**AC servo motor, 12 N m, for machine axes**

**Who needs it and why**
- Builders of machine tools, gantries and packaging machines order axis motors from our catalogue. They need a drop-in motor for amplifiers and cable sets that they already stock.

**Performance**
- 12 N m at standstill, 43 N m peak for one second, 3,500 rpm; mechanical limit 5,000 rpm
- Runs from an amplifier on 400 V three-phase mains; at most 10 A at standstill and 40 A at peak (r.m.s.)
- Shaft end takes 800 N across at its middle and 200 N along, either way
- Bearings last 20,000 hours at these loads and 3,500 rpm
- Horizontal axes: no holding brake

**Must fit**
- Machine face: 140 mm square, 110 mm spigot 3.5 mm high, four M10 bolts on a 165 mm circle
- Plain shaft end, 24 mm by 50 mm, with an M8 centre thread
- M23 power and feedback cables; the installer can turn each exit through at least 240 degrees
- Feedback: 512 sine and cosine periods a turn at 1 V peak to peak, plus absolute angle within a turn by serial link; 8 V supply
- Winding over-temperature signal to the amplifier

**Limits**
- Motor alone: 360 mm behind the mounting face
- 140 mm above the shaft axis, cables plugged in
- 17 kg

**Environment and service**
- Air up to 40 °C, no fan or coolant; coolant splash and dust, IP65
- IEC 60034-1, insulation class F
- The feedback unit can be changed without disturbing the rotor

**Business**
- 5,000 a year
- Works cost up to €350, list price about €1,100
- We have turning, milling, grinding, winding, welding and assembly. Suppliers offer castings of all kinds, forgings, extrusions, pressings, plastics, sintered parts, heat treatment, electronics and catalogue components.

---

**Twelve newton metres without a fan**

The 140 mm face sets the diameter, so I start with how much motor fits inside it. A 120 mm stator leaves about 10 mm of aluminium at the middle of each side. With an 82 mm bore and a 112 mm stack, 12 N m asks for a shear of 12 / (2π × 0.041² × 0.112) = 10 kPa at the bore, which is moderate for a closed machine cooled by still air. The 43 N m peak asks for 36 kPa.

Pole count decides whether that works. With eight poles, the iron behind the slots is 7 mm thick and the slots run from 42.3 to 53 mm radius. Four poles carry twice the flux each, so they need about 14 mm there. The slots would then end at 46 mm and lose roughly three quarters of their copper. At the same current density the stack would have to be several times longer, far past the 360 mm limit. Eight poles cost frequency: 3,500 / 60 × 4 = 233 Hz. The stator therefore gets 0.35 mm low-loss sheet, while the rotor, which sees a steady field, gets cheaper 0.5 mm sheet.

Mains and amplifier settle the turns. Twelve coils of 20 turns should give about 88 V per 1,000 rpm, or 308 V at 3,500 rpm, and draw about 8.8 A at standstill and 34 A at peak. With 24 turns the back EMF is already 370 V, which leaves almost nothing for the winding's own drop. With 15 turns the standstill current is 11.7 A, over the limit. Liners, wedges and phase paper are aramid, and both winding heads are potted in epoxy to carry heat to the housing. A thermistor sits in a head of each phase, and the three are in series.

The magnets are 3 mm neodymium arcs glued to the core. At 5,000 rpm they press outward with about 0.24 MPa, so a 0.4 mm glass bandage carries 0.24 × 40 / 0.4 = 24 MPa. A steel sleeve would also hold them, but it conducts and would heat in the slot field. The clear gap is 0.6 mm. The core is four packs, each turned a quarter of a slot from the last, against cogging. One lamination does this with two pairs of key notches, the rear packs going on turned over.

**Hot aluminium round cold-fitted steel**

Mass rules out an iron housing. The section is about 4,700 mm² over 196 mm, so 2.5 kg in aluminium and 6.6 kg in iron, which would take the motor past 17 kg. Cost chooses between aluminium routes. A billet weighs 14 × 14 × 20.2 cm × 2.7 = 10.7 kg and mostly becomes chips. An extrusion in 6063 arrives with its outline and screw channels done, and only the bores, the ends and one pin hole with its spot face are machined. It cannot carry a connector box, so the box goes on the rear shield, where the winding leads come out anyway.

Aluminium grows away from the stack by 11 × 10⁻⁶ × 120 × 80 = 0.11 mm at 100 °C. I therefore shrink the stack in with 0.2 mm. The stamped rim is held to ±0.055 mm, so the loosest pair still has about 0.02 mm of grip when warm. At about 0.8 MPa that holds 0.8 × π × 120 × 112 × 0.1 × 0.06 = 200 N m.

Flange and rear shield are A380 die castings; at 5,000 a year their dies pay, and most walls are 3 to 5 mm. Four M5 tie screws, 210 mm long, clamp everything and need threads only in the flange. At 5 kN each they hold 4 × 5,000 × 0.1 × 0.065 = 130 N m by friction, three times the peak. Heat adds about 3 kN each: 8,000 / 28 = 290 MPa under the heads, beyond A380's yield of 160 MPa, so hard washers 11 mm wide must be added, which bring it to 120 MPa.

**Shaft and bearings**

The bearings stand 221 mm apart, and 800 N acts 47 mm ahead of the front one. That bearing sees 800 × 268 / 221 = 970 N, plus some rotor weight. A spring of 250 N preloads the rear bearing. It exceeds the 200 N thrust, so a push on the shaft cannot shift the rotor through its clearance. A pull adds to it, which makes 450 N. Warm growth takes about 13 N off the spring, whose load tolerance must keep the rest above 200 N. For a 6206 with C3 clearance the equivalent load is 0.46 × 995 + 1.59 × 450 = 1,170 N. With 20.3 kN capacity that gives 5,200 million turns, just under 25,000 hours. A 6205 has 14.8 kN and would reach about 40% of that.

The front bearing is locked by circlips and a selected shim. The rear 6204 slides, because the housing outgrows the shaft by about 0.2 mm. The flange's bearing hub reaches inside the front winding head, which saves length. The C45 shaft is weakest at the 24 mm shoulder: 15 MPa in bending and 16 MPa in torsion, so stiffness and seats govern, not strength.

**An encoder on a shaft that moves**

A resolver gives too few periods, so feedback is optical. The cheapest layout puts the disc straight on the motor shaft. But at 17 mm track radius, 0.02 mm of bearing play reads as 0.02 / 17 = 1.2 mrad, a tenth of a period, and heat would change the scanning gap by 0.2 mm. So the encoder has its own two small bearings and a hollow shaft on a 1:10 taper. A thin spring-steel coupling stops its body from turning and lets it follow the shaft.

The encoder adds 8 V × 75 mA = 0.6 W to a closed room at about 100 °C, so I estimate 107 °C at its connector. The connector is a grade for 125 °C, and the chips must be too.

**Leads, closing up and service**

A straight M23 receptacle would stand its plug and the cable's bend on top of the lid, beyond 140 mm. Angled, swivelling receptacles keep the cables level. A stop in each leaves 270 degrees, so leads cannot be twisted off, and a friction ring holds the setting. The phases end in a socket screwed into the rear shield, and the lid has its own plug, so the lid comes off for service. A partition keeps encoder leads from the phases.

For assembly, the stack drops into the hot housing, is potted, and gets its rear shield. The rotor goes into the flange first. The stator then slides over it on two rods, with the shield's 26 mm bore running on a mandrel in the shaft's taper; otherwise the magnets would pull the rotor onto the teeth. Encoder, lid and end cover follow. To change the encoder, the end cover comes off, its plug unlatches, the four tab screws between coupling and shield and the central screw come out, and an M6 bolt jacks the taper free.

**Against the brief**

- 12 and 43 N m, 3,500 rpm, currents: to be tested. The 12 N m is a standstill rating; iron loss leaves less without a pause at full speed. For its second, the 34 A peak exceeds the ratings of the winding plug, 20 A, and of the M23 phase pins, 30 A, so their makers must allow it; a larger plug could go in instead, but the stocked cables fix the pins. The heating of both needs a test.
- 5,000 rpm: bandage stress is low, 24 MPa of the several hundred that glass tape bears; overspeed to be tested.
- 400 V mains: 12 N m at 3,500 rpm asks about 315 V of the 344 V left with mains 10% low; to be tested. The voltage for 43 N m at speed must be worked out.
- Shaft loads: met, about 31 MPa combined with peak torque; tripled for the sharp shoulder, 93 MPa of the 250 or so that C45 endures.
- Bearing life: just under 25,000 hours by calculation, but not shown for the grease, whose life at the bearings' heat must be worked out.
- No brake: met.
- Machine face, shaft end and M23 threads: met, 11 mm holes on 165 mm, spigot 110 × 3.5 mm, shaft 24 × 50 mm with M8. The pin layouts must still be compared with the stocked cable sets.
- Cable exits: met, 270 degrees each, but not in every combination: the two plugs block each other where their paths cross.
- Feedback signals: to be tested.
- Over-temperature signal: met, three thermistors in series.
- Length: met, 322 mm at most, with the feedback elbow turned rearward.
- Height: met, 126 mm, with plugs up to 32 mm thick.
- Mass: about 14 kg estimated, to be weighed.
- 40 °C without fan, IP65, IEC 60034-1 with class F: to be tested. The housing may reach 100 °C, which burns at a touch. A hot-surface sign on top of the housing warns of it, and the manual must require a guard that lets air through wherever people can reach the motor. The encoder's connector has about 18 K in hand by estimate; its chips are still to be chosen.
- Encoder change: met, but the commutation angle must then be set again.
- 5,000 a year: the dies and stamping tools suit it.
- Cost: not costed; parts and hours must be priced against the €350 before release. The extruded housing, die-cast shields and four tie screws serve it.

Two trade-offs remain. The warm stator grip is small at the loosest limits, though over four times the peak torque, and potted windings cannot be repaired.

design.py (build123d, millimetres) builds the pieces and their assembly, and ends with product, the parts list, where each made piece names the folder of its shop programs. Its other words: bodies: what moves as one, the first standing still; joins: how the copies of a body hold; joints: a tree, each at 0 in the pose drawn; holds_by: the pair that keeps a setting, or hand, or load; flexible: thin and springy; stops: copies that meet at the end of a range; cables: drawn only; order: each copy with the way it comes from, and how far; show: about six seconds of the product at work; stands: false if it is held, hung or bolted down; mounted: what a wall, door or bench holds; part_of: the larger machine; yearly: how many are made in a year; spec: the ratings, loads, sizes and flows of such a product; drives: what moves each axis; tolerances: datums, sizes and fits that matter, by piece. Part 1 of 3:

FILE: design.py
"""Synchronous AC servo motor, frame 140: 12 N m at standstill, 3,500 rpm, optical encoder, no brake."""

import math
from functools import cache

from build123d import *


# Pieces on the motor's axis are built along their own z, with y up. Sizes named _X count from the flange face.
# A list of (diameter, z) is a turned contour.
STOCK = 0.5  # left on castings for machining
LEAD = 0.5  # lead-in chamfers
M3_CLEAR = 3.3
M3_LENGTH, M3_TAP, TAB_TAP = 8, 6.5, 9  # one screw serves sockets, cover and encoder
GASKET, GASKET_SET = 1.0, 0.85  # free, and with the lid screws at 0.7 N m

FRAME, FRAME_R, FLANGE_T = 140, 10, 14
AXIS_HEIGHT = FRAME / 2
BOLT_CIRCLE, BOLT_HOLE = 165, 11
SPIGOT_D, SPIGOT_H = 110, 3.5
RECESS_D, RECESS_X = 100, 10
HUB_D, HUB_X = 59, 2.5
RIB_W, RIB_X = 3.5, 4.5
SEAL_D, SEAL_W, SEAL_X = 50, 7, 3  # DIN 3760; its lip faces the gearbox
FLANGE_WALL = 4
FRONT_PILOT_D, FRONT_PILOT_L = 128, 6
FRONT_HUB_D, FRONT_HUB_X = 72, 38

# Bearings: bore, outside, width
FRONT_BEARING, FRONT_BEARING_X = (30, 62, 16), 14  # 6206, locked
REAR_BEARING, REAR_BEARING_X = (20, 47, 14), 236  # 6204, sliding
ENCODER_BEARING = (10, 22, 6)  # 6900
ENCODER_SHIM = (16, 22, 0.5)  # DIN 988, between the outer rings
COLLAR_X = FRONT_BEARING_X + FRONT_BEARING[2]
SHIM_BORE, SHIM_T, BORE_CLIP_T = 50, 1, 2  # DIN 988; the shim is chosen so that the circlip goes in without play
FRONT_CLIP_X = COLLAR_X + SHIM_T
WAVE_HEIGHT, WAVE_PRELOAD = 5, 0.3  # 250 N, more than the thrust that the shaft's end may take
K5 = 0.01  # shaft seats over the bearing's bore
BOND = 0.025  # play for the retaining compound on the encoder's bearings

# Housing
HOUSING_L = 196
SHIELD_X = FLANGE_T + HOUSING_L
FLAT_W = 51
GROOVE_FLOOR, RIB_CREST, RIB_FROM, RIB_TO, CORNER_FLOOR = 61, 63.5, 35, 46.5, 54.5
HOUSING_BORE = 118  # as extruded
REAR_PILOT_D, REAR_PILOT_L = 121, 8
PILOT_PLAY = 0.08
RING_MOUTH = 1.7  # a pilot bore's mouth is so much wider, and takes in the free O-ring
TIE_AT, TIE_HOLE, TIE_L = (56.5, 40.5), 6, 210  # M5 tie screws
TIE_TAP, TIE_THREAD, TIE_SHANK, TIE_HEAD, TIE_KEY = 9.5, 20, 4.48, (8.5, 5), 4
PIN_X, PIN_ANGLE, PIN_D, PIN_L = 130, 162, 4, 14  # guides the stack into the hot housing, and clocks it
PIN_HOLE = PIN_D - 0.02
SPOT_D, SPOT_R, SPOT_SHIFT = 16, 71.5, 5
NAMEPLATE, NAMEPLATE_R, NAMEPLATE_X = (76, 43, 1.2), 1.5, 58
SIGN_SIDE, SIGN_T, SIGN_R, SIGN_X = 40, 0.5, 2, 112  # hot-surface sign, on the top flat

# Stator: 24 slots, 12 coils of 20 turns, in star
STATOR_SHEET, STACK_L, STACK_X = 0.35, 112, 50
STATOR_D, STATOR_BORE = 120, 82
SHRINK = 0.2
STATOR_BAND = [-0.055, 0.055]
SLOTS, TOOTH_W, SLOT_FROM, SLOT_TO, SLOT_MOUTH = 24, 5, 42.3, 53, 2.5
SLOT_PITCH = 360 / SLOTS
SLOT_ZERO = PIN_ANGLE - 5.5 * SLOT_PITCH  # the pin stands behind a tooth, and passes between two winding heads
LINER_T, LINER_GAP, WEDGE_T, WEDGE_W, CUFF = 0.25, 1, 0.8, 6, 2.25
COIL_ARC = 3 * SLOT_PITCH
LOW_HEAD, HIGH_HEAD = (53.4, 57.4, 2.5, 18.5), (43.6, 52.4, 19.5, 27.5)  # radii, and heights over the stack
SEPARATOR_ARC = 33
POTTING_H, TAIL_D = 30, 1.8
THERMISTOR_D, THERMISTOR_L, THERMISTOR_NEST, THERMISTOR_LEADS = 3, 10, 6.5, 1.4
SENSED_COILS = (10, 0, 2)  # V, U, W

# Rotor: 8 poles, four packs with their rings of magnets, stepped against cogging
ROTOR_SHEET = 0.5
POLES, RINGS, MAGNET_T, MAGNET_ARC = 8, 4, 3, 38
PACK_L = STACK_L / RINGS
CORE_D, CORE_BORE, CORE_GRIP = 74, 35, 0.04
CORE_BORE_BAND = [-0.055, 0.015]  # limits of the stamped bore, which always grips the shaft
CORE_RIB_W, CORE_RIB_H = 4.2, 0.8  # the magnets lie between these ribs
CORE_HOLE_D, CORE_HOLE_R = 10, 27.5  # they lighten the core, and take the balancing putty
KEYS, KEY_W, KEY_H, KEY_L = 2, 8, 7, 90  # DIN 6885 A; they clock the packs, and balance each other
KEYWAY_L, KEYWAY_DEPTHS = KEY_L + 0.3, (4, 3.3)
BANDAGE_T, END_PLATE_T = 0.4, 2
ROTOR_D = CORE_D + 2 * MAGNET_T
END_PLATE_D = ROTOR_D - 0.1

# Shaft: end 24 k6 x 50 to DIN 748, centre hole DIN 332 M8
END_D, END_L, CENTRE_TAP = 24, 50, 19
TRACK_D = 29.97  # h11, under the seal
COLLAR_D, NECK_D, STUB_D = 39, 28, 18
CORE_SEAT_X = (STACK_X - END_PLATE_T, STACK_X + STACK_L + END_PLATE_T + 2)
SHAFT_END_X = 261
TAPER_D, TAPER_L, TAPER = 9.25, 10, 0.1  # 1:10 encoder taper
TAPER_TAP = 20

# Rear shield, from its seat on the housing
PLATE_T = 6
BARREL_D, BARREL_L, BARREL_WALL, BARREL_DRAFT = 112, 97, 3.5, 0.6
COVER_SCREW_R, COVER_SCREW_ANGLE, LUG_R = 57.5, 54, 4.7
COVER_T = 2.5
COVER_PILOT_D, COVER_PILOT_L, COVER_RING_Z = 107, 6.5, -3.4
PRY_NOTCH, PRY_ANGLE = (8, 2, 1.2), 36
BOX_L, BOX_W, BOX_Z, BOX_TOP, BOX_R, BOX_WALL = 83, 56, 54.5, 71, 4.7, 3.5
REAR_SEAT_Z = REAR_BEARING_X - SHIELD_X
WEB_Z, WEB_T = REAR_SEAT_Z + REAR_BEARING[2] + WAVE_HEIGHT, 3.8
REAR_HUB_D, NECK_CORE_L = 56, 13
GUIDE_D = 26  # runs on the mandrel that keeps the rotor off the stator's teeth in assembly
PARTITION_Z, BOX_FLOOR = 58, 57  # keeps the encoder's leads from the phases
POWER_WINDOW, SIGNAL_WINDOW = (-0.5, 33.5, 45, 19.5), (4, 76, 30, 22)  # x, z, wide, long
WINDOW_TOP, WINDOW_BOTTOM = 61, 44
EARTH_AT, EARTH_TOP, EARTH_TAP = (-6, 50), 63, 7.5

# The winding's socket, which hangs in the power window, and the lid's plug
WINDING_AT, WINDING_SEAT, WINDING_SCREW_GAP, WINDING_BOSS_W = (14, POWER_WINDOW[1]), 60, 26, 7
WINDING_SOCKET, WINDING_PITCH = (17.5, 13, 19, 2.5), 5  # long, wide, depth under its ears, and their thickness
WINDING_PLUG, WINDING_PLUG_IN = (15.5, 10.6, 9), 8  # long, wide, height over the seat; depth under it

# Lid, from the middle of the box
LID_RIM, LID_H, LID_WALL, LID_INSET, LID_CORNER = 3.5, 11, 3, 3, 9
ELBOW_AT = (20.5, 15)
ELBOW_TURN = -45

# M23 swivelling angle receptacles
SOCKET_W, SOCKET_T, SOCKET_HOLES = 26, 3, 19.8  # M23 panel flange
SOCKET_D, SOCKET_L = 20, 8
SWIVEL_D, SWIVEL_BORE, SWIVEL_PLAY = 16, 11.5, 0.06
SNAP_WIRE, SNAP_GROOVE_D, SNAP_Z = 1.6, 2, -(SOCKET_T + SOCKET_L + 0.95)  # DIN 7993 A16
SWIVEL_RING_Z, SOCKET_RING_Z, FRICTION_Z = -3, -7, -7.6
FRICTION_W, FRICTION_T, FRICTION_WAVES, FRICTION_PRELOAD = 4, 0.2, 12, 0.15
STOP_R, STOP_ARC, LUG_ARC = (9.4, 11), 60, 30  # leaves 270 degrees
TOWER_D, TOWER_Z, TOWER_H = 25, 4, 40
TOWER_WALL = 2.2
ARM_Z, ARM_L, BEAD_W = 24, 22, 5.5
POWER_ARM, SIGNAL_ARM = (22, 24.5), (20, 22)  # diameters of the arm and its bead
TOWER_RIB_D, TOWER_RIB_R, TOWER_RIB_Z = 5, 14, 16
ARM_BORE, SLEEVE_SEAT_D, SLEEVE_SEAT_L = 16, 19, 5
LOCK_SCREW_TILT, LOCK_SCREW_D, LOCK_SCREW_L = 25, 2.5, 3
THREAD_D, THREAD_ROOT = 23, 21.5  # M23 x 1
POWER_SLEEVE, SIGNAL_SLEEVE = (2.5, 10.5, 16.5), (3, 13.5, 13.5)  # thread from, thread to, length
MOUTH_D, MOUTH_KEY_W, MOUTH_KEY_R = 19, 2, 8  # the key runs to the mouth, 2.5 ahead of the longest pin
INSERT_D, INSERT_FACE, INSERT_T, CHAMBER_L = 17, 2.5, 4, 7.5
POWER_PIN, EARTH_PIN, SIGNAL_PIN = (2, 2.6, 3.4, 9), (2, 2.6, 3.4, 11), (1, 1.4, 1.9, 8)  # tip, shank and barrel diameters, tip length
PIN_BARREL_L, PIN_BARB_L = 5, 1.5
PHASE_R, AUXILIARY_R, SIGNAL_RINGS = 5.4, 6.4, (5.3, 2)

# Encoder, from the rear end of the shaft
ENCODER_D, ENCODER_Z, ENCODER_BOSS_D, ENCODER_SHOULDER = 58, 4, 28, 13
ENCODER_LIP_D, CHAMBER_D, CHAMBER_Z = 19, 42, 18
DISC_D, DISC_BORE, DISC_T, DISC_Z, TRACK_R = 40, 12, 1.1, 20, 17
ENCODER_SHAFT_END = 22
BOARD_D, BOARD_HOLE, BOARD_T, BOARD_Z, BOARD_SCREW_R = 54, 12, 1.6, 23.2, 23.5
BOARD_SCREW_ANGLES = (30, 150, 270)
HEADER_Y, HEADER, HEADER_WAYS, HEADER_PITCH = 18.7, (24, 9.4, 6.4), 10, 2  # Molex DuraClik 502352
PLUG, PLUG_IN, PLUG_PLAY, HEADER_WALL = (21.6, 13, 4.4), 7, 0.05, 0.7  # Molex DuraClik ISL 560123
LATCH_W, LATCH_L, LATCH_T, LATCH_ROOT, LATCH_TRAVEL, LATCH_PAD = 5, 11, 0.6, 1, 1.5, (3, 1)
BARB_Y, BARB_L, BARB_H = 6, 1.5, 0.4
CRIMP_D, CRIMP_IN, CRIMP_Z = 1.5, 4, 1.6  # the plug's chambers, in which the leads end
HEADER_PIN = (0.5, 4, 0.5)
SIGNAL_LEAD_D = 1.2  # 0.35 mm2, as the plug's contacts take
ENCODER_CAP_H, ENCODER_CAP_WALL, CAP_BUSH_D, CAP_NOTCH = 9, 1.5, 4.5, 7
COUPLING_T, COUPLING_H, COUPLING_BEND_R, COUPLING_BAR = 0.3, 8, 1.2, 4
LEAF_W, LEAF_ROOT, FOOT_HOLES, FOOT_END, FOOT_R = 16, 1, 9, 3.5, 2
BODY_LEAF, SHIELD_LEAF = (20, 24.5), (30.5, 35.5)  # from the axis to a leaf, and to the screws in its foot
COUPLING_SEAT_Z = SHAFT_END_X - SHIELD_X + ENCODER_SHOULDER - COUPLING_T

ON_BASE = (Align.CENTER, Align.CENTER, Align.MIN)


def polar(radius, angle):
    return radius * math.cos(math.radians(angle)), radius * math.sin(math.radians(angle))


def corners(x, y):
    return [(x, y), (-x, y), (-x, -y), (x, -y)]


def half_section(*contour):
    """The closed half section through (diameter, z) points, to revolve about z."""
    with BuildSketch(Plane.XZ) as section:
        Polygon(*[(d / 2, z) for d, z in contour], align=None)
    return section.sketch


def core_of(contour):
    """The half section between a contour and the axis."""
    return half_section((0, contour[0][1]), *contour, (0, contour[-1][1]))


def rounded_outline(points):
    """A face through (x, y, corner radius) points."""
    with BuildSketch() as outline:
        Polygon(*[p[:2] for p in points], align=None)
        for radius in sorted({p[2] for p in points} - {0}):
            fillet([v for v in outline.vertices() if any(p[2] == radius and math.dist(p[:2], (v.X, v.Y)) < 1e-4 for p in points)], radius)
    return outline.sketch


def sector(inner, outer, middle, arc):
    with BuildSketch() as piece:
        Circle(outer)
        Circle(inner, mode=Mode.SUBTRACT)
        Polygon((0, 0), *[polar(2 * outer, middle + k * arc / 2) for k in (-1, 0, 1)], align=None, mode=Mode.INTERSECT)
    return piece.sketch


def ring_groove(d, depth, width, z):
    """A groove about z in a shaft's contour, running toward +z."""
    return [(d, z - width / 2), (d - 2 * depth, z - width / 2), (d - 2 * depth, z + width / 2), (d, z + width / 2)]


TIE_SCREWS = corners(*TIE_AT)
TIE_CHANNELS = TIE_SCREWS + corners(*TIE_AT[::-1])
COVER_SCREWS = corners(*polar(COVER_SCREW_R, COVER_SCREW_ANGLE))
LID_SCREWS = corners(BOX_L / 2 - BOX_R, BOX_W / 2 - BOX_R)
ELBOWS = [(-ELBOW_AT[0], -ELBOW_AT[1]), ELBOW_AT]
SOCKET_SCREWS = corners(SOCKET_HOLES / 2, SOCKET_HOLES / 2)
PAD_SCREWS = [(x + u, y + v) for x, y in ELBOWS for u, v in SOCKET_SCREWS]
BOARD_SCREWS = [polar(BOARD_SCREW_R, a) for a in BOARD_SCREW_ANGLES]
COUPLING_SCREWS = corners(BODY_LEAF[1], FOOT_HOLES / 2)
COUPLING_TABS = corners(FOOT_HOLES / 2, SHIELD_LEAF[1])
WINDING_SCREWS = [(WINDING_AT[1] - BOX_Z + side * WINDING_SCREW_GAP / 2, WINDING_AT[0]) for side in (-1, 1)]


# ---------------------------------------------------------------- flange

FLANGE_FRONT = [(SPIGOT_D - 2 * LEAD, -SPIGOT_H), (SPIGOT_D, LEAD - SPIGOT_H), (SPIGOT_D, 0)]  # 110 j6
SEAL_SEAT = [(SEAL_D + 1, HUB_X), (SEAL_D, HUB_X + 1), (SEAL_D, SEAL_X + SEAL_W), (44, SEAL_X + SEAL_W), (44, FRONT_BEARING_X)]
FRONT_PILOT_BORE = [(FRONT_PILOT_D + RING_MOUTH, FLANGE_T), (FRONT_PILOT_D, FLANGE_T - 1.6), (FRONT_PILOT_D, FLANGE_T - FRONT_PILOT_L - 0.5)]
FRONT_SEAT = [(FRONT_BEARING[1] + 2 * LEAD, FRONT_HUB_X), (FRONT_BEARING[1], FRONT_HUB_X - 1), (FRONT_BEARING[1], FRONT_BEARING_X), (54, FRONT_BEARING_X), (54, FRONT_BEARING_X - 1), (44, FRONT_BEARING_X - 1)]
BORE_CLIP_GROOVE = (65, 2.15)  # DIN 472 62 x 2
BORE_CLIP_GROOVE_X = FRONT_CLIP_X + BORE_CLIP_T - BORE_CLIP_GROOVE[1]


@cache
def flange_casting():
    back, front, floor = FLANGE_T + STOCK, -SPIGOT_H - STOCK, RECESS_X + FLANGE_WALL - STOCK
    with BuildPart() as casting:
        with BuildSketch(Plane.XY.offset(back)):
            RectangleRounded(FRAME, FRAME, FRAME_R)
        extrude(amount=-(FLANGE_T + 2 * STOCK), taper=1.3)
        revolve(core_of([(SPIGOT_D + 0.6, front), (SPIGOT_D + 0.9, -1), (SPIGOT_D + 2.9, 0)]), Axis.Z)
        with BuildPart(mode=Mode.SUBTRACT) as recess:
            revolve(half_section((HUB_D - 1, front), (RECESS_D + 0.4, front), (RECESS_D - 1, RECESS_X), (HUB_D + 1, RECESS_X)), Axis.Z)
            fillet(recess.edges().group_by(Axis.Z)[-1], 1.5)
        revolve(core_of([(HUB_D, front), (HUB_D, HUB_X - STOCK)]), Axis.Z, mode=Mode.SUBTRACT)
        with BuildSketch(Plane.XY.offset(RECESS_X + 1)):
            with PolarLocations((RECESS_D + HUB_D) / 4, 4):
                Rectangle((RECESS_D - HUB_D) / 2 + 4, RIB_W + 1)
        extrude(amount=RIB_X - RECESS_X - 1, taper=4.5)
        with BuildPart(mode=Mode.SUBTRACT) as pocket:  # cores the plate from behind
            revolve(half_section((0, back), (FRONT_PILOT_D - 0.6, back), (FRONT_PILOT_D - 1.7, FLANGE_WALL), (RECESS_D + 5.6, FLANGE_WALL), (RECESS_D + 4.6, floor), (0, floor)), Axis.Z)
            fillet(pocket.edges().group_by(Axis.Z)[0], 1.5)
        with BuildSketch(Plane.XY.offset(back)) as pockets:  # core the corners round their bosses
            RectangleRounded(FRAME - 7, FRAME - 7, FRAME_R)
            Circle(FRONT_PILOT_D / 2 + 3, mode=Mode.SUBTRACT)
            with PolarLocations(BOLT_CIRCLE / 2 + 4, 4, 45):
                SlotCenterToCenter(8, 18, mode=Mode.SUBTRACT)
            with Locations(*TIE_SCREWS):
                Circle(4.3, mode=Mode.SUBTRACT)
            offset(amount=-1.8)
            offset(amount=1.8)
        extrude(amount=FLANGE_WALL - back, taper=3, mode=Mode.SUBTRACT)
        fillet(casting.edges(Select.LAST).group_by(Axis.Z)[0], 0.8)
        with Locations((0, 0, back - 9)), Locations(*TIE_SCREWS):
            Cone(1.4, 1.9, 9, align=ON_BASE, mode=Mode.SUBTRACT)
        revolve(core_of([(FRONT_HUB_D + 4, floor), (FRONT_HUB_D + 1.8, floor + 1.2), (FRONT_HUB_D + 0.6, FRONT_HUB_X + STOCK)]), Axis.Z)
        seal_floor, bearing_floor = SEAL_X + SEAL_W - STOCK, FRONT_BEARING_X + STOCK
        revolve(core_of([(SEAL_D - 0.6, HUB_X - STOCK), (SEAL_D - 1.6, seal_floor), (42.6, seal_floor), (43.2, bearing_floor - 1), (53, bearing_floor - 1), (53.4, bearing_floor),
                         (FRONT_BEARING[1] - 2.1, bearing_floor), (FRONT_BEARING[1] - 0.5, FRONT_HUB_X + STOCK)]), Axis.Z, mode=Mode.SUBTRACT)
        with PolarLocations(BOLT_CIRCLE / 2, 4, 45), Locations((0, 0, -STOCK)):
            Cone(BOLT_HOLE / 2 - 0.9, BOLT_HOLE / 2 - 0.25, FLANGE_T + 2 * STOCK, align=ON_BASE, mode=Mode.SUBTRACT)
    return casting.part


def make_flange():
    with BuildPart() as flange:
        add(flange_casting())
        revolve(half_section((RECESS_D - 10, -SPIGOT_H), *FLANGE_FRONT, (2 * FRAME, 0), (2 * FRAME, -10), (RECESS_D - 10, -10)), Axis.Z, mode=Mode.SUBTRACT)
        revolve(core_of([(HUB_D + 6, 0), (HUB_D + 6, HUB_X), *SEAL_SEAT]), Axis.Z, mode=Mode.SUBTRACT)
        revolve(half_section((2 * FRAME, FLANGE_T), *FRONT_PILOT_BORE, (FRONT_PILOT_D - 6, FRONT_PILOT_BORE[-1][1]), (FRONT_PILOT_D - 6, 20), (2 * FRAME, 20)), Axis.Z, mode=Mode.SUBTRACT)
        revolve(half_section((FRONT_HUB_D, FRONT_HUB_X + 1), (FRONT_HUB_D, FRONT_HUB_X - 15), (90, FRONT_HUB_X - 15), (90, FRONT_HUB_X + 1)), Axis.Z, mode=Mode.SUBTRACT)  # a true grip
        revolve(core_of([(90, FRONT_HUB_X + 1), (90, FRONT_HUB_X), *FRONT_SEAT]), Axis.Z, mode=Mode.SUBTRACT)
        with Locations((0, 0, BORE_CLIP_GROOVE_X)):
            Cylinder(BORE_CLIP_GROOVE[0] / 2, BORE_CLIP_GROOVE[1], align=ON_BASE, mode=Mode.SUBTRACT)
        with PolarLocations(BOLT_CIRCLE / 2, 4, 45):
            Hole(BOLT_HOLE / 2)
        with Locations((0, 0, FLANGE_T - TIE_TAP)), Locations(*TIE_SCREWS):
            Cylinder(2.5, TIE_TAP, align=ON_BASE, mode=Mode.SUBTRACT)  # M5
    return flange.part


# ---------------------------------------------------------------- housing

def housing_outline(inset=0.0):
    """(x, y, radius): four raised flats, and two ribs beside each recessed corner."""
    flat, edge, floor, crest = FRAME / 2 - inset, FLAT_W / 2 - inset, GROOVE_FLOOR - inset, RIB_CREST - inset
    start, end = RIB_FROM + inset, RIB_TO - inset
    eighth = [(CORNER_FLOOR - inset / 2, end, 1), (crest, end, 3.5), (crest, start, 1.2), (floor, start, 1), (floor, edge + 0.25, 1.5), (flat, edge, 1.5)]
    quarter = eighth[::-1] + [(y, x, r) for x, y, r in eighth]
    return [(x * c - y * s, x * s + y * c, r) for c, s in ((1, 0), (0, 1), (-1, 0), (0, -1)) for x, y, r in quarter]


PILOT_GROOVE = (1.5, 2.65)  # depth and width for a 2 mm O-ring
FRONT_RING_Z, REAR_RING_Z = -3, -4
FRONT_SPIGOT_D, REAR_SPIGOT_D = FRONT_PILOT_D - PILOT_PLAY, REAR_PILOT_D - PILOT_PLAY
HOUSING_SPIGOT = [(FRONT_SPIGOT_D - 2 * LEAD, -FRONT_PILOT_L), (FRONT_SPIGOT_D, LEAD - FRONT_PILOT_L), (FRONT_SPIGOT_D, 0)]
STATOR_SEAT_Z = STACK_X - FLANGE_T
HOUSING_BORES = [(REAR_PILOT_D + RING_MOUTH, HOUSING_L), (REAR_PILOT_D, HOUSING_L - 2.3), (REAR_PILOT_D, STATOR_SEAT_Z + STACK_L + 3), (STATOR_D - SHRINK, STATOR_SEAT_Z + STACK_L + 1), (STATOR_D - SHRINK, STATOR_SEAT_Z), (HOUSING_BORE, STATOR_SEAT_Z)]
SPOT = Plane(origin=(*polar(SPOT_R, PIN_ANGLE), PIN_X - FLANGE_T), x_dir=(0, 0, 1), z_dir=(*polar(1, PIN_ANGLE), 0))


def make_housing():
    with BuildPart() as housing:
        with BuildSketch(Plane.XY.offset(-FRONT_PILOT_L)):
            add(rounded_outline(housing_outline()))
            Circle(HOUSING_BORE / 2, mode=Mode.SUBTRACT)
            with Locations(*TIE_CHANNELS):
                Circle(TIE_HOLE / 2, mode=Mode.SUBTRACT)
        extrude(amount=HOUSING_L + FRONT_PILOT_L)
        revolve(half_section(*HOUSING_SPIGOT[:2], *ring_groove(FRONT_SPIGOT_D, *PILOT_GROOVE, FRONT_RING_Z), HOUSING_SPIGOT[2], (2 * FRAME, 0), (2 * FRAME, -FRONT_PILOT_L)), Axis.Z, mode=Mode.SUBTRACT)
        revolve(core_of(HOUSING_BORES), Axis.Z, mode=Mode.SUBTRACT)
        with Locations(SPOT):
            with Locations((0, SPOT_SHIFT)):
                Cylinder(SPOT_D / 2, 10, align=ON_BASE, mode=Mode.SUBTRACT)
            Cylinder(PIN_HOLE / 2, 2 * PIN_L, mode=Mode.SUBTRACT)
    return housing.part


TIE_BLANK = [(TIE_SHANK, -0.3), (TIE_SHANK + 0.6, 0), (TIE_HEAD[0], 0), (TIE_HEAD[0], TIE_HEAD[1] - 0.5), (TIE_HEAD[0] - 1, TIE_HEAD[1])]
TIE_SOCKET = 2.8


def make_tie_screw():
    with BuildPart() as screw:
        revolve(core_of([(5, -TIE_L), (5, TIE_THREAD - TIE_L), (TIE_SHANK, TIE_THREAD - TIE_L), *TIE_BLANK]), Axis.Z)
        with BuildSketch(Plane.XY.offset(TIE_HEAD[1])):
            RegularPolygon(TIE_KEY / 2, 6, major_radius=False)
        extrude(amount=-TIE_SOCKET, mode=Mode.SUBTRACT)
    return screw.part


def make_nameplate():
    with BuildPart() as plate:
        with BuildSketch():
            RectangleRounded(*NAMEPLATE[:2], NAMEPLATE_R)
        extrude(amount=NAMEPLATE[2])
    return plate.part


def make_hot_surface_sign():
    """A triangle; its symbol is printed."""
    with BuildPart() as sign:
        extrude(rounded_outline([(*polar(SIGN_SIDE / math.sqrt(3), a), SIGN_R) for a in (90, 210, 330)]), amount=SIGN_T)
    return sign.part


# ---------------------------------------------------------------- rear shield, cover and lid

REAR_SPIGOT = [(REAR_SPIGOT_D - 2 * LEAD, -REAR_PILOT_L), (REAR_SPIGOT_D, LEAD - REAR_PILOT_L), (REAR_SPIGOT_D, 0)]
REAR_SEAT = [(REAR_BEARING[1] + 2 * LEAD, REAR_SEAT_Z - 2), (REAR_BEARING[1] + 0.02, REAR_SEAT_Z - 1), (REAR_BEARING[1] + 0.02, WEB_Z), (GUIDE_D + 2 * LEAD, WEB_Z)]
GUIDE_BORE = [REAR_SEAT[-1], (GUIDE_D, WEB_Z + LEAD), (GUIDE_D, WEB_Z + WEB_T + 0.5)]
COVER_SEAT = [(COVER_PILOT_D + RING_MOUTH, BARREL_L), (COVER_PILOT_D, BARREL_L - 1.8), (COVER_PILOT_D, BARREL_L - COVER_PILOT_L - 0.5)]
COVER_SPIGOT_D = COVER_PILOT_D - PILOT_PLAY
COVER_SPIGOT = [(COVER_SPIGOT_D - 2 * LEAD, -COVER_PILOT_L), (COVER_SPIGOT_D, LEAD - COVER_PILOT_L), (COVER_SPIGOT_D, 0)]
BOX_PLANE = Plane(origin=(0, BOX_TOP, BOX_Z), x_dir=(0, 0, 1), z_dir=(0, 1, 0))  # the lid's frame


def barrel_outline(grow=0.0):
    """The round rear end with its four screw lugs."""
    with BuildSketch() as outline:
        Circle(BARREL_D / 2 + grow)
        with Locations(*COVER_SCREWS):
            Circle(LUG_R + grow)
        fillet([v for v in outline.vertices() if min(math.dist((v.X, v.Y), p) for p in COVER_SCREWS) < LUG_R + grow + 0.01 and abs(math.hypot(v.X, v.Y) - BARREL_D / 2 - grow) < 0.01], 4 - grow)
    return outline.sketch


def box_opening():
    """(x, y, radius): the inside of the box's rim, which passes inside the four screws."""
    x, y = BOX_L / 2 - BOX_WALL, BOX_W / 2 - BOX_WALL
    u, v = (place - 3.3 for place in LID_SCREWS[0])
    quarter = [(x, v, 1.2), (u, v, 3), (u, y, 1.2)]
    return [(sx * a, sy * b, r) for sx, sy in corners(1, 1) for a, b, r in quarter[:: sx * sy]]


@cache
def shield_rooms():
    """The winding room, the encoder room and the box's two chambers."""
    bore, end, hub_z, web_back = BARREL_D - 2 * BARREL_WALL, BARREL_L + STOCK, REAR_SEAT_Z - 2 - STOCK, WEB_Z + WEB_T
    mouth = COVER_SEAT[-1][1]
    flutes = corners(*polar(COVER_SCREW_R - 9, COVER_SCREW_ANGLE))  # thin the wall behind the lugs
    with BuildPart() as front:
        revolve(core_of([(bore + 6, -REAR_PILOT_L - STOCK), (bore + 5, 1), (bore + 1.5, 7), (bore - 0.6, WEB_Z)]), Axis.Z)
        revolve(half_section((REAR_HUB_D, hub_z), (REAR_HUB_D + 1.6, WEB_Z), (REAR_BEARING[1] - 2, WEB_Z), (REAR_BEARING[1] - 0.5, hub_z)), Axis.Z, mode=Mode.SUBTRACT)
        fillet([e for e in front.edges().filter_by(GeomType.CIRCLE).group_by(Axis.Z)[-1] if e.radius > REAR_HUB_D / 2], 1.5)
        revolve(core_of([(REAR_BEARING[1], WEB_Z - STOCK), (REAR_BEARING[1], WEB_Z)]), Axis.Z, mode=Mode.SUBTRACT)
        revolve(core_of([(25, WEB_Z - 1), (24.4, web_back)]), Axis.Z)
        extrude(Plane.XY.offset(1) * sector(48, bore / 2 + 2.4, 90, 52), amount=NECK_CORE_L - 1, taper=2.5)
        with Locations((0, 0, 2)), Locations(*flutes):
            Cone(6.4, 5.9, WEB_Z - 2, align=ON_BASE)
        with BuildSketch(Plane.XY.offset(-STOCK)) as neck:  # cores the neck in front of the box
            with Locations((0, FRAME / 2 - 3)):
                Rectangle(FLAT_W - 7, 20, align=(Align.CENTER, Align.MAX))
            Circle(REAR_PILOT_D / 2 + 1, mode=Mode.SUBTRACT)
            fillet(neck.vertices(), 2)
        extrude(amount=NECK_CORE_L + STOCK, taper=2.6)
    with BuildPart() as rear:
        revolve(core_of([(bore - 2.2, web_back), (bore, mouth), (COVER_PILOT_D - 1, mouth), (COVER_PILOT_D - 0.6, end)]), Axis.Z)
        fillet(rear.edges().group_by(Axis.Z)[0], 1.5)
        with Locations((0, 0, web_back)), Locations(*flutes):
            Cone(4.05, 4.48, mouth - web_back, align=ON_BASE)
        with BuildSketch(Plane.XY.offset(web_back)):  # bosses for the encoder's coupling
            with GridLocations(0, 2 * SHIELD_LEAF[1], 1, 2):
                SlotCenterToCenter(FOOT_HOLES, 7.4)
        extrude(amount=COUPLING_SEAT_Z + STOCK - web_back, taper=2, mode=Mode.SUBTRACT)
    deep = BOX_TOP - 50
    with BuildPart() as box:
        extrude(BOX_PLANE.offset(STOCK) * rounded_outline(box_opening()), amount=-deep - STOCK, taper=2.2)
        Cylinder(BOX_FLOOR, BARREL_L, align=ON_BASE, mode=Mode.SUBTRACT)
        with BuildSketch(BOX_PLANE.offset(-deep)):
            with Locations((PARTITION_Z - BOX_Z, 0)):
                Rectangle(4, BOX_W + 4)
        extrude(amount=deep - 0.5, taper=2.2, mode=Mode.SUBTRACT)
        with BuildSketch(BOX_PLANE.offset(-deep)):
            with Locations((EARTH_AT[1] - BOX_Z, EARTH_AT[0])):
                Circle(4.8)
        extrude(amount=EARTH_TOP - BOX_TOP + deep, taper=3.5, mode=Mode.SUBTRACT)
        with BuildSketch(BOX_PLANE.offset(-deep)):  # bosses for the winding's socket; the front one runs into the wall
            for (z, x), reach in zip(WINDING_SCREWS, (8, 1)):
                with Locations((z, x)):
                    RectangleRounded(WINDING_BOSS_W + reach, WINDING_BOSS_W + 1, 3)
        extrude(amount=WINDING_SEAT - BOX_TOP + deep, taper=3, mode=Mode.SUBTRACT)
        with BuildSketch(BOX_PLANE.offset(WINDOW_TOP - BOX_TOP)):
            for x, z, wide, long in (POWER_WINDOW, SIGNAL_WINDOW):
                with Locations((z - BOX_Z, x)):
                    RectangleRounded(long, wide, 3)
        extrude(amount=WINDOW_BOTTOM - WINDOW_TOP, taper=2)
    return front.part, rear.part, box.part


@cache
def shield_casting():
    end = BARREL_L + STOCK
    with BuildPart() as casting:
        loft([Plane.XY.offset(z) * rounded_outline(housing_outline(inset)) for z, inset in ((-STOCK, 0), (PLATE_T, 0.25))], ruled=True)
        revolve(core_of([(REAR_PILOT_D + 0.8, -REAR_PILOT_L - STOCK), (REAR_PILOT_D + 1.4, 0)]), Axis.Z)
        extrude(Plane.XY.offset(PLATE_T) * barrel_outline((BARREL_L - PLATE_T) * math.tan(math.radians(BARREL_DRAFT))), amount=end - PLATE_T, taper=BARREL_DRAFT)
        drop = BOX_TOP - 44
        flare = drop * math.tan(math.radians(1))
        with BuildSketch(BOX_PLANE.offset(-drop)):
            RectangleRounded(BOX_L + 2 * flare, BOX_W + 2 * flare, BOX_R + flare)
        extrude(amount=drop + STOCK, taper=1)
        with BuildSketch(BOX_PLANE.offset(-drop)):  # the housing's top flat runs on to the box
            with Locations(((PLATE_T - BOX_Z - BOX_L / 2) / 2 + 0.5, 0)):
                Rectangle(BOX_Z - BOX_L / 2 - PLATE_T + 5, FLAT_W)
        extrude(amount=FRAME / 2 - 0.3 - BOX_TOP + drop, taper=1)
        add(list(shield_rooms()), mode=Mode.SUBTRACT)
        with Locations((0, 0, -STOCK)), Locations(*TIE_SCREWS):
            Cone(2.65, 3, PLATE_T + STOCK, align=ON_BASE, mode=Mode.SUBTRACT)
    return casting.part


def make_rear_shield():
    with BuildPart() as shield:
        add(shield_casting())
        revolve(half_section((100, -REAR_PILOT_L), *REAR_SPIGOT[:2], *ring_groove(REAR_SPIGOT_D, *PILOT_GROOVE, REAR_RING_Z), REAR_SPIGOT[2], (2 * FRAME, 0), (2 * FRAME, -10), (100, -10)), Axis.Z, mode=Mode.SUBTRACT)
        revolve(core_of([(REAR_HUB_D + 4, REAR_SEAT_Z - 4), (REAR_HUB_D + 4, REAR_SEAT_Z - 2), *REAR_SEAT[:-1], *GUIDE_BORE]), Axis.Z, mode=Mode.SUBTRACT)
        split(bisect_by=Plane.XY.offset(BARREL_L), keep=Keep.BOTTOM)
        revolve(core_of(COVER_SEAT), Axis.Z, mode=Mode.SUBTRACT)
        split(bisect_by=BOX_PLANE, keep=Keep.BOTTOM)
        with Locations((0, 0, BARREL_L - M3_TAP)), Locations(*COVER_SCREWS):
            Cylinder(1.5, M3_TAP, align=ON_BASE, mode=Mode.SUBTRACT)
        with Locations((0, 0, COUPLING_SEAT_Z)):
            Cylinder(SHIELD_LEAF[1] + 6, 2 * STOCK, align=ON_BASE, mode=Mode.SUBTRACT)
        with Locations((0, 0, COUPLING_SEAT_Z - TAB_TAP)), Locations(*COUPLING_TABS):
            Cylinder(1.5, TAB_TAP, align=ON_BASE, mode=Mode.SUBTRACT)
        for seat, screws in ((BOX_TOP, LID_SCREWS), (WINDING_SEAT, WINDING_SCREWS)):
            with Locations(BOX_PLANE.offset(seat - BOX_TOP - M3_TAP)), Locations(*screws):
                Cylinder(1.5, M3_TAP, align=ON_BASE, mode=Mode.SUBTRACT)
        with Locations(BOX_PLANE.offset(EARTH_TOP - BOX_TOP - EARTH_TAP)), Locations((EARTH_AT[1] - BOX_Z, EARTH_AT[0])):
            Cylinder(2, EARTH_TAP, align=ON_BASE, mode=Mode.SUBTRACT)  # M4
    return shield.part


def cover_hollow():
    with BuildPart() as hollow:
        revolve(core_of([(COVER_PILOT_D - 7.2, -COVER_PILOT_L - STOCK), (COVER_PILOT_D - 8, 0)]), Axis.Z)
        fillet(hollow.edges().group_by(Axis.Z)[-1], 1)
    return hollow.part


def pry_notches():
    wide, deep, high = PRY_NOTCH
    with BuildPart() as notches:
        with BuildSketch(Plane.XY.offset(-STOCK)):
            with PolarLocations(BARREL_D / 2, 2, PRY_ANGLE):
                RectangleRounded(2 * deep, wide, 0.8)
        extrude(amount=high + STOCK)
    return notches.part


@cache
def cover_casting():
    with BuildPart() as casting:
        extrude(Plane.XY.offset(-STOCK) * barrel_outline(), amount=COVER_T + STOCK, taper=2.5)
        fillet(casting.edges().group_by(Axis.Z)[-1], 0.8)
        revolve(core_of([(COVER_PILOT_D + 0.6, -COVER_PILOT_L - STOCK), (COVER_PILOT_D + 1.1, -STOCK)]), Axis.Z)
        add([cover_hollow(), pry_notches()], mode=Mode.SUBTRACT)
        with Locations((0, 0, -STOCK)), Locations(*COVER_SCREWS):
            Cone(M3_CLEAR / 2 + 0.25, M3_CLEAR / 2, COVER_T + STOCK, align=ON_BASE, mode=Mode.SUBTRACT)
    return casting.part


def make_end_cover():
    with BuildPart() as cover:
        add(cover_casting())
        revolve(half_section((90, -COVER_PILOT_L), *COVER_SPIGOT[:2], *ring_groove(COVER_SPIGOT_D, *PILOT_GROOVE, COVER_RING_Z), COVER_SPIGOT[2], (FRAME, 0), (FRAME, -10), (90, -10)), Axis.Z, mode=Mode.SUBTRACT)
    return cover.part


def make_lid_gasket():
    with BuildPart() as gasket:
        with BuildSketch():
            RectangleRounded(BOX_L, BOX_W, BOX_R)
            add(rounded_outline(box_opening()), mode=Mode.SUBTRACT)
            with Locations(*LID_SCREWS):
                Circle(M3_CLEAR / 2, mode=Mode.SUBTRACT)
        extrude(amount=GASKET)
    return gasket.part


def lid_pocket():
    """It leaves a pad under each socket."""
    x, y, cut = BOX_L / 2 - LID_INSET - 1.9, BOX_W / 2 - LID_INSET - 2, LID_CORNER - 1.5
    near, far, low = ELBOW_AT[0] - SOCKET_W / 2, ELBOW_AT[0] + SOCKET_W / 2, ELBOW_AT[1] - SOCKET_W / 2
    half = [(-near, -y, 2), (x - cut, -y, 2), (x, cut - y, 2), (x, y - cut, 1.5), (far, y - cut, 1.5), (far, low, 3), (near, low, 3)]
    with BuildPart() as pocket:
        extrude(Plane.XY.offset(-STOCK) * rounded_outline(half + [(-a, -b, r) for a, b, r in half]), amount=LID_H - LID_WALL + STOCK, taper=3.5)
        fillet(pocket.edges().group_by(Axis.Z)[-1], 0.8)
    return pocket.part


@cache
def lid_casting():
    x, y = BOX_L / 2 - LID_INSET + 0.3, BOX_W / 2 - LID_INSET + 0.3
    crown = [(sx * a, sy * b, 2) for sx, sy in corners(1, 1) for a, b in [(x, y - LID_CORNER), (x - LID_CORNER, y)][:: sx * sy]]
    with BuildPart() as casting:
        with BuildSketch(Plane.XY.offset(-STOCK)):
            RectangleRounded(BOX_L, BOX_W, BOX_R)
        extrude(amount=LID_RIM + STOCK, taper=2.5)
        extrude(Plane.XY.offset(LID_RIM) * rounded_outline(crown), amount=LID_H - LID_RIM, taper=2.5)
        fillet(casting.faces().filter_by(Plane.XY).sort_by(Axis.Z)[1].inner_wires().edges() + casting.edges().group_by(Axis.Z)[-1], 0.6)
        with BuildSketch(Plane.XY.offset(LID_RIM)):  # a pad under each socket
            with Locations(*ELBOWS):
                RectangleRounded(SOCKET_W + 0.6, SOCKET_W - 0.4, 2)
        extrude(amount=LID_H - LID_RIM, taper=1.8)
        add(lid_pocket(), mode=Mode.SUBTRACT)
        with Locations((0, 0, -STOCK)):
            with Locations(*ELBOWS):
                Cone(SOCKET_D / 2 - 0.25, SOCKET_D / 2 - 0.85, LID_H + STOCK, align=ON_BASE, mode=Mode.SUBTRACT)
            with Locations(*LID_SCREWS):
                Cone(M3_CLEAR / 2 + 0.25, M3_CLEAR / 2, LID_RIM + STOCK, align=ON_BASE, mode=Mode.SUBTRACT)
    return casting.part


def make_box_lid():
    with BuildPart() as lid:
        add(lid_casting())
        split(bisect_by=Plane.XY, keep=Keep.TOP)
        with Locations((0, 0, LID_H)):
            with Locations(*ELBOWS):
                CounterSinkHole(SOCKET_D / 2, SOCKET_D / 2 + LEAD, counter_sink_angle=90)
            with Locations(*PAD_SCREWS):
                Hole(1.5, M3_TAP)
    return lid.part


# ---------------------------------------------------------------- swivelling connectors, from the socket's top face
# Catalogue parts: the seals and earth clips inside their shells are left out

SOCKET_END = -SOCKET_T - SOCKET_L
SOCKET_GROOVE, SWIVEL_GROOVE, FRICTION_GROOVE = (0.75, 1.5), (1.1, 2), (0.6, FRICTION_W + 0.2)  # depth and width: O-rings of 1 and 1.5, friction ring
SOCKET_SPIGOT_D, SWIVEL_NECK_D, NECK_END = SOCKET_D - 0.05, SWIVEL_D - SWIVEL_PLAY, SNAP_Z - 2.4
ARM = Plane(origin=(ARM_L, 0, ARM_Z), x_dir=(0, 1, 0), z_dir=(1, 0, 0))  # the sleeve's frame
LOCK_SCREW = ARM.offset(-BEAD_W / 2).location * Rot(0, 0, 180 + LOCK_SCREW_TILT) * Rot(0, 90, 0)
TOWER_FLOOR = TOWER_Z + 3
INSERT_Z = INSERT_FACE - INSERT_T - CHAMBER_L


def make_swivel_socket():
    with BuildPart() as socket:
        with BuildSketch():
            RectangleRounded(SOCKET_W, SOCKET_W, 3)
        extrude(amount=-SOCKET_T)
        revolve(core_of([(SOCKET_SPIGOT_D - 0.8, SOCKET_END), (SOCKET_SPIGOT_D, SOCKET_END + 0.8), *ring_groove(SOCKET_SPIGOT_D, *SOCKET_GROOVE, SOCKET_RING_Z), (SOCKET_SPIGOT_D, -SOCKET_T)]), Axis.Z)
        extrude(sector(*STOP_R, 45, STOP_ARC), amount=TOWER_Z - 0.3)
        CounterSinkHole(SWIVEL_D / 2, SWIVEL_D / 2 + 0.6, counter_sink_angle=50)
        with Locations(*SOCKET_SCREWS):
            Hole(M3_CLEAR / 2)
    return socket.part


def elbow(arm_d, bead_d):
    """A tower on a hollow neck, which is flared at both ends for the leads, and an arm with a bead round the sleeve's seat."""
    along, shoulder = Axis(ARM.origin, ARM.z_dir), 2 * STOP_R[0] - 0.6
    neck = [(SWIVEL_NECK_D - 2 * LEAD, NECK_END), (SWIVEL_NECK_D, NECK_END + LEAD), *ring_groove(SWIVEL_NECK_D, *FRICTION_GROOVE, FRICTION_Z), *ring_groove(SWIVEL_NECK_D, *SWIVEL_GROOVE, SWIVEL_RING_Z), (SWIVEL_NECK_D, 0)]
    room = TOWER_D - 2 * TOWER_WALL
    with BuildPart() as part:
        revolve(core_of([*neck, (shoulder, 0), (shoulder, TOWER_Z), (TOWER_D, TOWER_Z), (TOWER_D, TOWER_H)]), Axis.Z)
        fillet(part.edges().group_by(Axis.Z)[-1], 0.8)
        revolve(ARM * core_of([(arm_d, -ARM_L), (arm_d, 0)]), along)
        with BuildSketch(ARM.offset(-BEAD_W)):
            Circle(bead_d / 2)
        extrude(amount=BEAD_W)
        fillet([e for e in part.edges().filter_by(GeomType.CIRCLE) if abs(e.radius - bead_d / 2) < 0.01 and e.arc_center.X > 1], 0.9)
        for side, top in ((1, ARM_Z - arm_d / 2 + 1.5), (-1, TOWER_RIB_Z)):
            with Locations((side * TOWER_RIB_R, 0, TOWER_Z)):
                Cylinder(TOWER_RIB_D / 2, top - TOWER_Z, align=ON_BASE)
        with Locations((-TOWER_RIB_R, 0, TOWER_RIB_Z)):
            Cone(TOWER_RIB_D / 2, 0.8, 1.5, align=ON_BASE)
        extrude(Plane.XY.offset(TOWER_Z) * sector(SWIVEL_D / 2, STOP_R[1], 0, LUG_ARC), amount=0.4 - TOWER_Z)
        revolve(core_of([(SWIVEL_BORE + 1.5, NECK_END), (SWIVEL_BORE, NECK_END + 1), (SWIVEL_BORE, TOWER_FLOOR - 1), (SWIVEL_BORE + 2, TOWER_FLOOR), (room, TOWER_FLOOR), (room, TOWER_H - TOWER_WALL)]), Axis.Z, mode=Mode.SUBTRACT)
        revolve(ARM * core_of([(ARM_BORE, -ARM_L), (ARM_BORE, -SLEEVE_SEAT_L), (SLEEVE_SEAT_D, -SLEEVE_SEAT_L), (SLEEVE_SEAT_D, 0)]), along, mode=Mode.SUBTRACT)
        with Locations((0, 0, SNAP_Z)):
            Torus((SWIVEL_D - SNAP_WIRE + SNAP_GROOVE_D) / 2, SNAP_GROOVE_D / 2, mode=Mode.SUBTRACT)
        with Locations(LOCK_SCREW):
            Cylinder(LOCK_SCREW_D / 2, bead_d, align=ON_BASE, mode=Mode.SUBTRACT)  # M2.5
    return part.part


def make_elbow():
    return elbow(*POWER_ARM)


def make_slim_elbow():
    return elbow(*SIGNAL_ARM)

def make_friction_ring(gap=1.5):
    """A corrugated band in the neck's groove: it brakes the swivel, and joins the elbow to the earthed lid."""
    root = SWIVEL_NECK_D / 2 - FRICTION_GROOVE[0]
    wave = (SWIVEL_D / 2 + FRICTION_PRELOAD - FRICTION_T - root) / 2
    with BuildPart() as ring:
        with BuildSketch():
            for grow, mode in ((FRICTION_T, Mode.ADD), (0, Mode.SUBTRACT)):
                with BuildLine():
                    Spline([polar(root + grow + wave - wave * math.cos(math.radians(FRICTION_WAVES * a)), a) for a in range(0, 360, 5)], periodic=True)
                make_face(mode=mode)
            Rectangle(SWIVEL_D, gap, align=(Align.MIN, Align.CENTER), mode=Mode.SUBTRACT)
        extrude(amount=FRICTION_W / 2, both=True)
    return ring.part


def sleeve(start, end, length):
    """The threaded shell. Its key clocks the insert, and meets the plug before any pin does."""
    plain = [(THREAD_ROOT, length - 0.3), (THREAD_ROOT - 0.6, length)] if length > end else []
    outside = [(SLEEVE_SEAT_D, -SLEEVE_SEAT_L), (SLEEVE_SEAT_D, 0), (THREAD_ROOT, 0), (THREAD_ROOT, start - 0.75), (THREAD_D, start), (THREAD_D, end - 0.75), (THREAD_ROOT, end), *plain]
    inside = [(MOUTH_D + 0.6, length), (MOUTH_D, length - 0.3), (MOUTH_D, INSERT_FACE), (INSERT_D, INSERT_FACE), (INSERT_D, 0), (ARM_BORE, 0), (ARM_BORE, -SLEEVE_SEAT_L)]
    with BuildPart() as part:
        revolve(half_section(*outside, *inside), Axis.Z)
        with Locations((0, MOUTH_KEY_R, 0)):
            Box(MOUTH_KEY_W, MOUTH_D / 2 + 0.2 - MOUTH_KEY_R, length - 0.3, align=(Align.CENTER, Align.MIN, Align.MIN))
    return part.part


def make_power_sleeve():
    return sleeve(*POWER_SLEEVE)


def make_feedback_sleeve():
    return sleeve(*SIGNAL_SLEEVE)


# The earth pin stands in the middle, between the phases and the small pins: each phase has 3.1 of air to the shell, 3.4 to its neighbours and 7.9 to the thermistors' pins
PHASE_PINS = [polar(PHASE_R, a) for a in (210, 270, 330)]  # U, V, W
AUXILIARY_PINS = [polar(AUXILIARY_R, a) for a in (105, 75, 135, 45)]  # thermistors, and two for a brake
SIGNAL_PINS = [polar(SIGNAL_RINGS[0], 126 + 36 * k) for k in range(9)] + [polar(SIGNAL_RINGS[1], 270 + 120 * k) for k in range(3)]


def insert(*contacts):
    """A contact carrier with a chamber for each crimp barrel, and a groove for the sleeve's key."""
    with BuildPart() as part:
        revolve(core_of([(ARM_BORE - 0.2, 0), (ARM_BORE - 0.2, -INSERT_Z), (INSERT_D + 0.04, -INSERT_Z), (INSERT_D + 0.04, CHAMBER_L + INSERT_T)]), Axis.Z)
        with Locations((0, MOUTH_KEY_R - 0.05, 0)):
            Box(MOUTH_KEY_W + 0.1, 2, CHAMBER_L + INSERT_T, align=(Align.CENTER, Align.MIN, Align.MIN), mode=Mode.SUBTRACT)
        for places, (_, shank, barrel, _) in contacts:
            with Locations(*places):
                Cylinder(barrel / 2 + 0.05, CHAMBER_L, align=ON_BASE, mode=Mode.SUBTRACT)
                Hole(shank / 2)
    return part.part


def make_power_insert():
    """Its nose stands proud of the earthed sleeve's shoulder, and shrouds each pin's barb in a well."""
    contacts = (PHASE_PINS, POWER_PIN), ([(0, 0)], EARTH_PIN), (AUXILIARY_PINS, SIGNAL_PIN)
    with BuildPart() as part:
        add(insert(*contacts))
        with BuildSketch(Plane.XY.offset(CHAMBER_L + INSERT_T)):
            Circle(MOUTH_KEY_R - 0.1)
            for places, (_, shank, _, _) in contacts:
                with Locations(*places):
                    Circle(shank / 2 + 0.2, mode=Mode.SUBTRACT)
        extrude(amount=PIN_BARB_L)
    return part.part


def make_feedback_insert():
    return insert((SIGNAL_PINS, SIGNAL_PIN))


def make_contact(tip, shank, barrel, length):
    """Its barb springs out in front of the insert."""
    with BuildPart() as pin:
        revolve(core_of([(barrel, -PIN_BARREL_L), (barrel, 0), (shank - 0.05, 0), (shank - 0.05, INSERT_T + 0.05), (shank + 0.3, INSERT_T + 0.05), (tip, INSERT_T + PIN_BARB_L), (tip, INSERT_T + length - tip / 2), (tip / 3, INSERT_T + length)]), Axis.Z)
    return pin.part


# ---------------------------------------------------------------- the winding's socket and plug, from their seat

WINDING_LATCH = (5, 1.2)


def make_winding_socket():
    """One bevelled corner keys the plug; the nose on its side catches the latch."""
    long, wide, deep, ears = WINDING_SOCKET
    with BuildPart() as socket:
        with BuildSketch():
            SlotCenterToCenter(WINDING_SCREW_GAP, WINDING_BOSS_W - 0.6)
            with GridLocations(WINDING_SCREW_GAP, 0, 2, 1):
                Circle(M3_CLEAR / 2, mode=Mode.SUBTRACT)
        extrude(amount=ears)
        with BuildSketch(Plane.XY.offset(ears)):
            RectangleRounded(long, wide, 1)
        extrude(amount=-ears - deep)
        extrude(Plane.XY.offset(-WINDING_PLUG_IN) * winding_plug_outline(), amount=WINDING_PLUG_IN + ears, mode=Mode.SUBTRACT)
        with Locations((0, -wide / 2, ears)):
            Box(WINDING_LATCH[0] - 1, 0.6, 1.5, align=(Align.CENTER, Align.MAX, Align.MAX))
    return socket.part


def winding_plug_outline(grow=0.0):
    long, wide, _ = WINDING_PLUG
    with BuildSketch() as outline:
        Rectangle(long + grow, wide + grow)
        chamfer(outline.vertices().sort_by(lambda v: v.X + v.Y)[-1], 2)
    return outline.sketch


def make_winding_plug():
    high, (wide, thick), side, ears = WINDING_PLUG[2], WINDING_LATCH, -WINDING_SOCKET[1] / 2, WINDING_SOCKET[3]
    back, hook = side - 0.7, ears - 1.55
    with BuildPart() as plug:
        extrude(Plane.XY.offset(-WINDING_PLUG_IN) * winding_plug_outline(-0.1), amount=WINDING_PLUG_IN + high)
        with BuildSketch(Plane.YZ):  # the latch
            Polygon((0, high), (back - thick, high), (back - thick, hook - 2), (back, hook - 2), (side - 0.1, hook), (back, hook), (back, high - thick), (0, high - thick), align=None)
        extrude(amount=wide / 2, both=True)
    return plug.part


# ---------------------------------------------------------------- stator

def slot_half_width(radius, inset=0.0):
    half = math.radians(SLOT_PITCH / 2)
    return radius * math.tan(half) - (TOOTH_W / 2 + inset) / math.cos(half)


def slot_outline(start, inset):
    """(x, y, radius): a slot on the x axis between parallel teeth, from the radius start outward."""
    end = SLOT_TO - inset
    near, far = slot_half_width(start, inset), slot_half_width(end, inset)
    return [(start, -near, 0), (end, -far, 1.5 - inset), (end, far, 1.5 - inset), (start, near, 0)]


def slot_punch():
    mouth = [(SLOT_FROM, SLOT_MOUTH / 2, 0), (STATOR_BORE / 2 - 1, SLOT_MOUTH / 2, 0)]
    return [(x, y, r or 0.3) for x, y, r in slot_outline(SLOT_FROM, 0)] + mouth + [(x, -y, r) for x, y, r in mouth[::-1]]


NOTCH_R, NOTCH_W = SPOT_R - PIN_L - 0.2, PIN_D + 0.1


def make_stator_lamination():
    with BuildPart() as sheet:
        with BuildSketch():
            Circle(STATOR_D / 2)
            Circle(STATOR_BORE / 2, mode=Mode.SUBTRACT)
            with PolarLocations(0, SLOTS, SLOT_ZERO):
                add(rounded_outline(slot_punch()), mode=Mode.SUBTRACT)
            with PolarLocations(STATOR_D / 2, 1, PIN_ANGLE):
                RectangleRounded(STATOR_D - 2 * NOTCH_R, NOTCH_W, 0.3, mode=Mode.SUBTRACT)
        extrude(amount=STATOR_SHEET)
    return sheet.part


COIL_FROM = SLOT_FROM + WEDGE_T + LINER_T


@cache
def make_slot_liner():
    """Its lips are folded over the coil, under the wedge: 3 mm of creepage to the tooth."""
    with BuildPart() as liner:
        with BuildSketch(Plane.XY.offset(-CUFF)):
            add(rounded_outline(slot_outline(COIL_FROM - LINER_T, 0)))
            add(rounded_outline(slot_outline(COIL_FROM, LINER_T)), mode=Mode.SUBTRACT)
            with Locations((COIL_FROM, 0)):
                Rectangle(1, LINER_GAP, mode=Mode.SUBTRACT)
        extrude(amount=STACK_L + 2 * CUFF)
    return liner.part


@cache
def make_slot_wedge():
    with BuildPart() as wedge:
        with BuildSketch(Plane.XY.offset(-CUFF)):
            with Locations((SLOT_FROM + WEDGE_T / 2, 0)):
                RectangleRounded(WEDGE_T, WEDGE_W, 0.35)
        extrude(amount=STACK_L + 2 * CUFF)
    return wedge.part


def tail_radius(head):
    return (head[0] + head[1]) / 2


THERMISTOR_AT = (*polar(tail_radius(HIGH_HEAD), COIL_ARC / 2), STACK_L + HIGH_HEAD[3] - THERMISTOR_NEST)  # in a long coil


@cache
def make_coil(head):
    """Two sides three slots apart, a head at each end, and two tails at the rear; a long head has a nest for a thermistor."""
    inner, outer, low, high = head
    span = COIL_ARC
    with BuildPart() as coil:
        with BuildSketch(Plane.XY.offset(-high)):
            with PolarLocations(0, 2, 0, 2 * span):
                add(rounded_outline(slot_outline(COIL_FROM, LINER_T)))
        extrude(amount=STACK_L + 2 * high)
        for z in (-high, STACK_L + low):
            with BuildSketch(Plane.XY.offset(z)):
                add(sector(inner, outer, span / 2, span + 5))
                with PolarLocations((COIL_FROM + 1 + outer - 1) / 2, 2, 0, 2 * span):
                    Rectangle(outer - COIL_FROM - 2, 2 * slot_half_width(COIL_FROM, LINER_T) - 0.4)
            extrude(amount=high - low)
        with Locations((0, 0, STACK_L + high)), PolarLocations(tail_radius(head), 2, 0, 2 * span):
            Cylinder(TAIL_D / 2, POTTING_H + 1 - high, align=ON_BASE)
        if head == HIGH_HEAD:
            with Locations(THERMISTOR_AT):
                Cylinder(THERMISTOR_D / 2, THERMISTOR_NEST, align=ON_BASE, mode=Mode.SUBTRACT)
    return coil.part


@cache
def make_separator(head):
    """A trough of phase paper round a head, on the three sides that face the other phases' coils."""
    inner, outer, low, high = head
    open_side = (LINER_T, 0) if head == LOW_HEAD else (0, LINER_T)
    with BuildPart() as paper:
        with BuildSketch(Plane.XZ.rotated((0, 0, -SEPARATOR_ARC / 2))):
            with Locations((inner - LINER_T, low - LINER_T)):
                Rectangle(outer - inner + 2 * LINER_T - open_side[0], high - low + 2 * LINER_T - open_side[1], align=Align.MIN)
            with Locations((inner, low)):
                Rectangle(outer - inner, high - low, align=Align.MIN, mode=Mode.SUBTRACT)
        revolve(axis=Axis.Z, revolution_arc=SEPARATOR_ARC)
    return paper.part


COILS = [(LOW_HEAD if k % 2 else HIGH_HEAD, SLOT_ZERO + 2 * k * SLOT_PITCH) for k in range(SLOTS // 2)]  # U, V, W in turn
SLOT_ANGLES = [SLOT_ZERO + k * SLOT_PITCH for k in range(SLOTS)]
SEPARATORS = [(head, Rot(0, 0, angle + COIL_ARC / 2) * end) for end in (Rot(180, 0, 0), Pos(0, 0, STACK_L)) for head, angle in COILS]  # front, then rear
THERMISTORS = [Rot(0, 0, COILS[k][1]) * Pos(THERMISTOR_AT) * Rot(0, 0, COIL_ARC / 2) for k in SENSED_COILS]


def make_thermistor():
    with BuildPart() as bead:
        Cylinder(THERMISTOR_D / 2, THERMISTOR_L, align=ON_BASE)
    return bead.part


def make_potting(outside, z):
    """Poured under vacuum, so that the resin also fills the slots between the wires."""
    with BuildPart() as potting:
        with BuildSketch(Plane.XY.offset(z)):
            Circle(outside / 2)
            Circle(STATOR_BORE / 2 + 0.3, mode=Mode.SUBTRACT)
        extrude(amount=POTTING_H)
        add([Rot(0, 0, angle) * make_coil(head) for head, angle in COILS], mode=Mode.SUBTRACT)
        add([place * make_separator(head) for head, place in SEPARATORS], mode=Mode.SUBTRACT)
        with BuildSketch(Plane.XY.offset(-CUFF)):
            with PolarLocations(0, SLOTS, SLOT_ZERO):
                add(rounded_outline(slot_outline(SLOT_FROM, -0.05)))
        extrude(amount=STACK_L + 2 * CUFF, mode=Mode.SUBTRACT)
        add([place * make_thermistor() for place in THERMISTORS], mode=Mode.SUBTRACT)
    return potting.part


# ---------------------------------------------------------------- rotor but for the shaft's end

SHAFT_CLIP_GROOVE = (28.6, 1.6)  # DIN 471 30 x 1.5
SEAT_D = CORE_BORE + CORE_GRIP
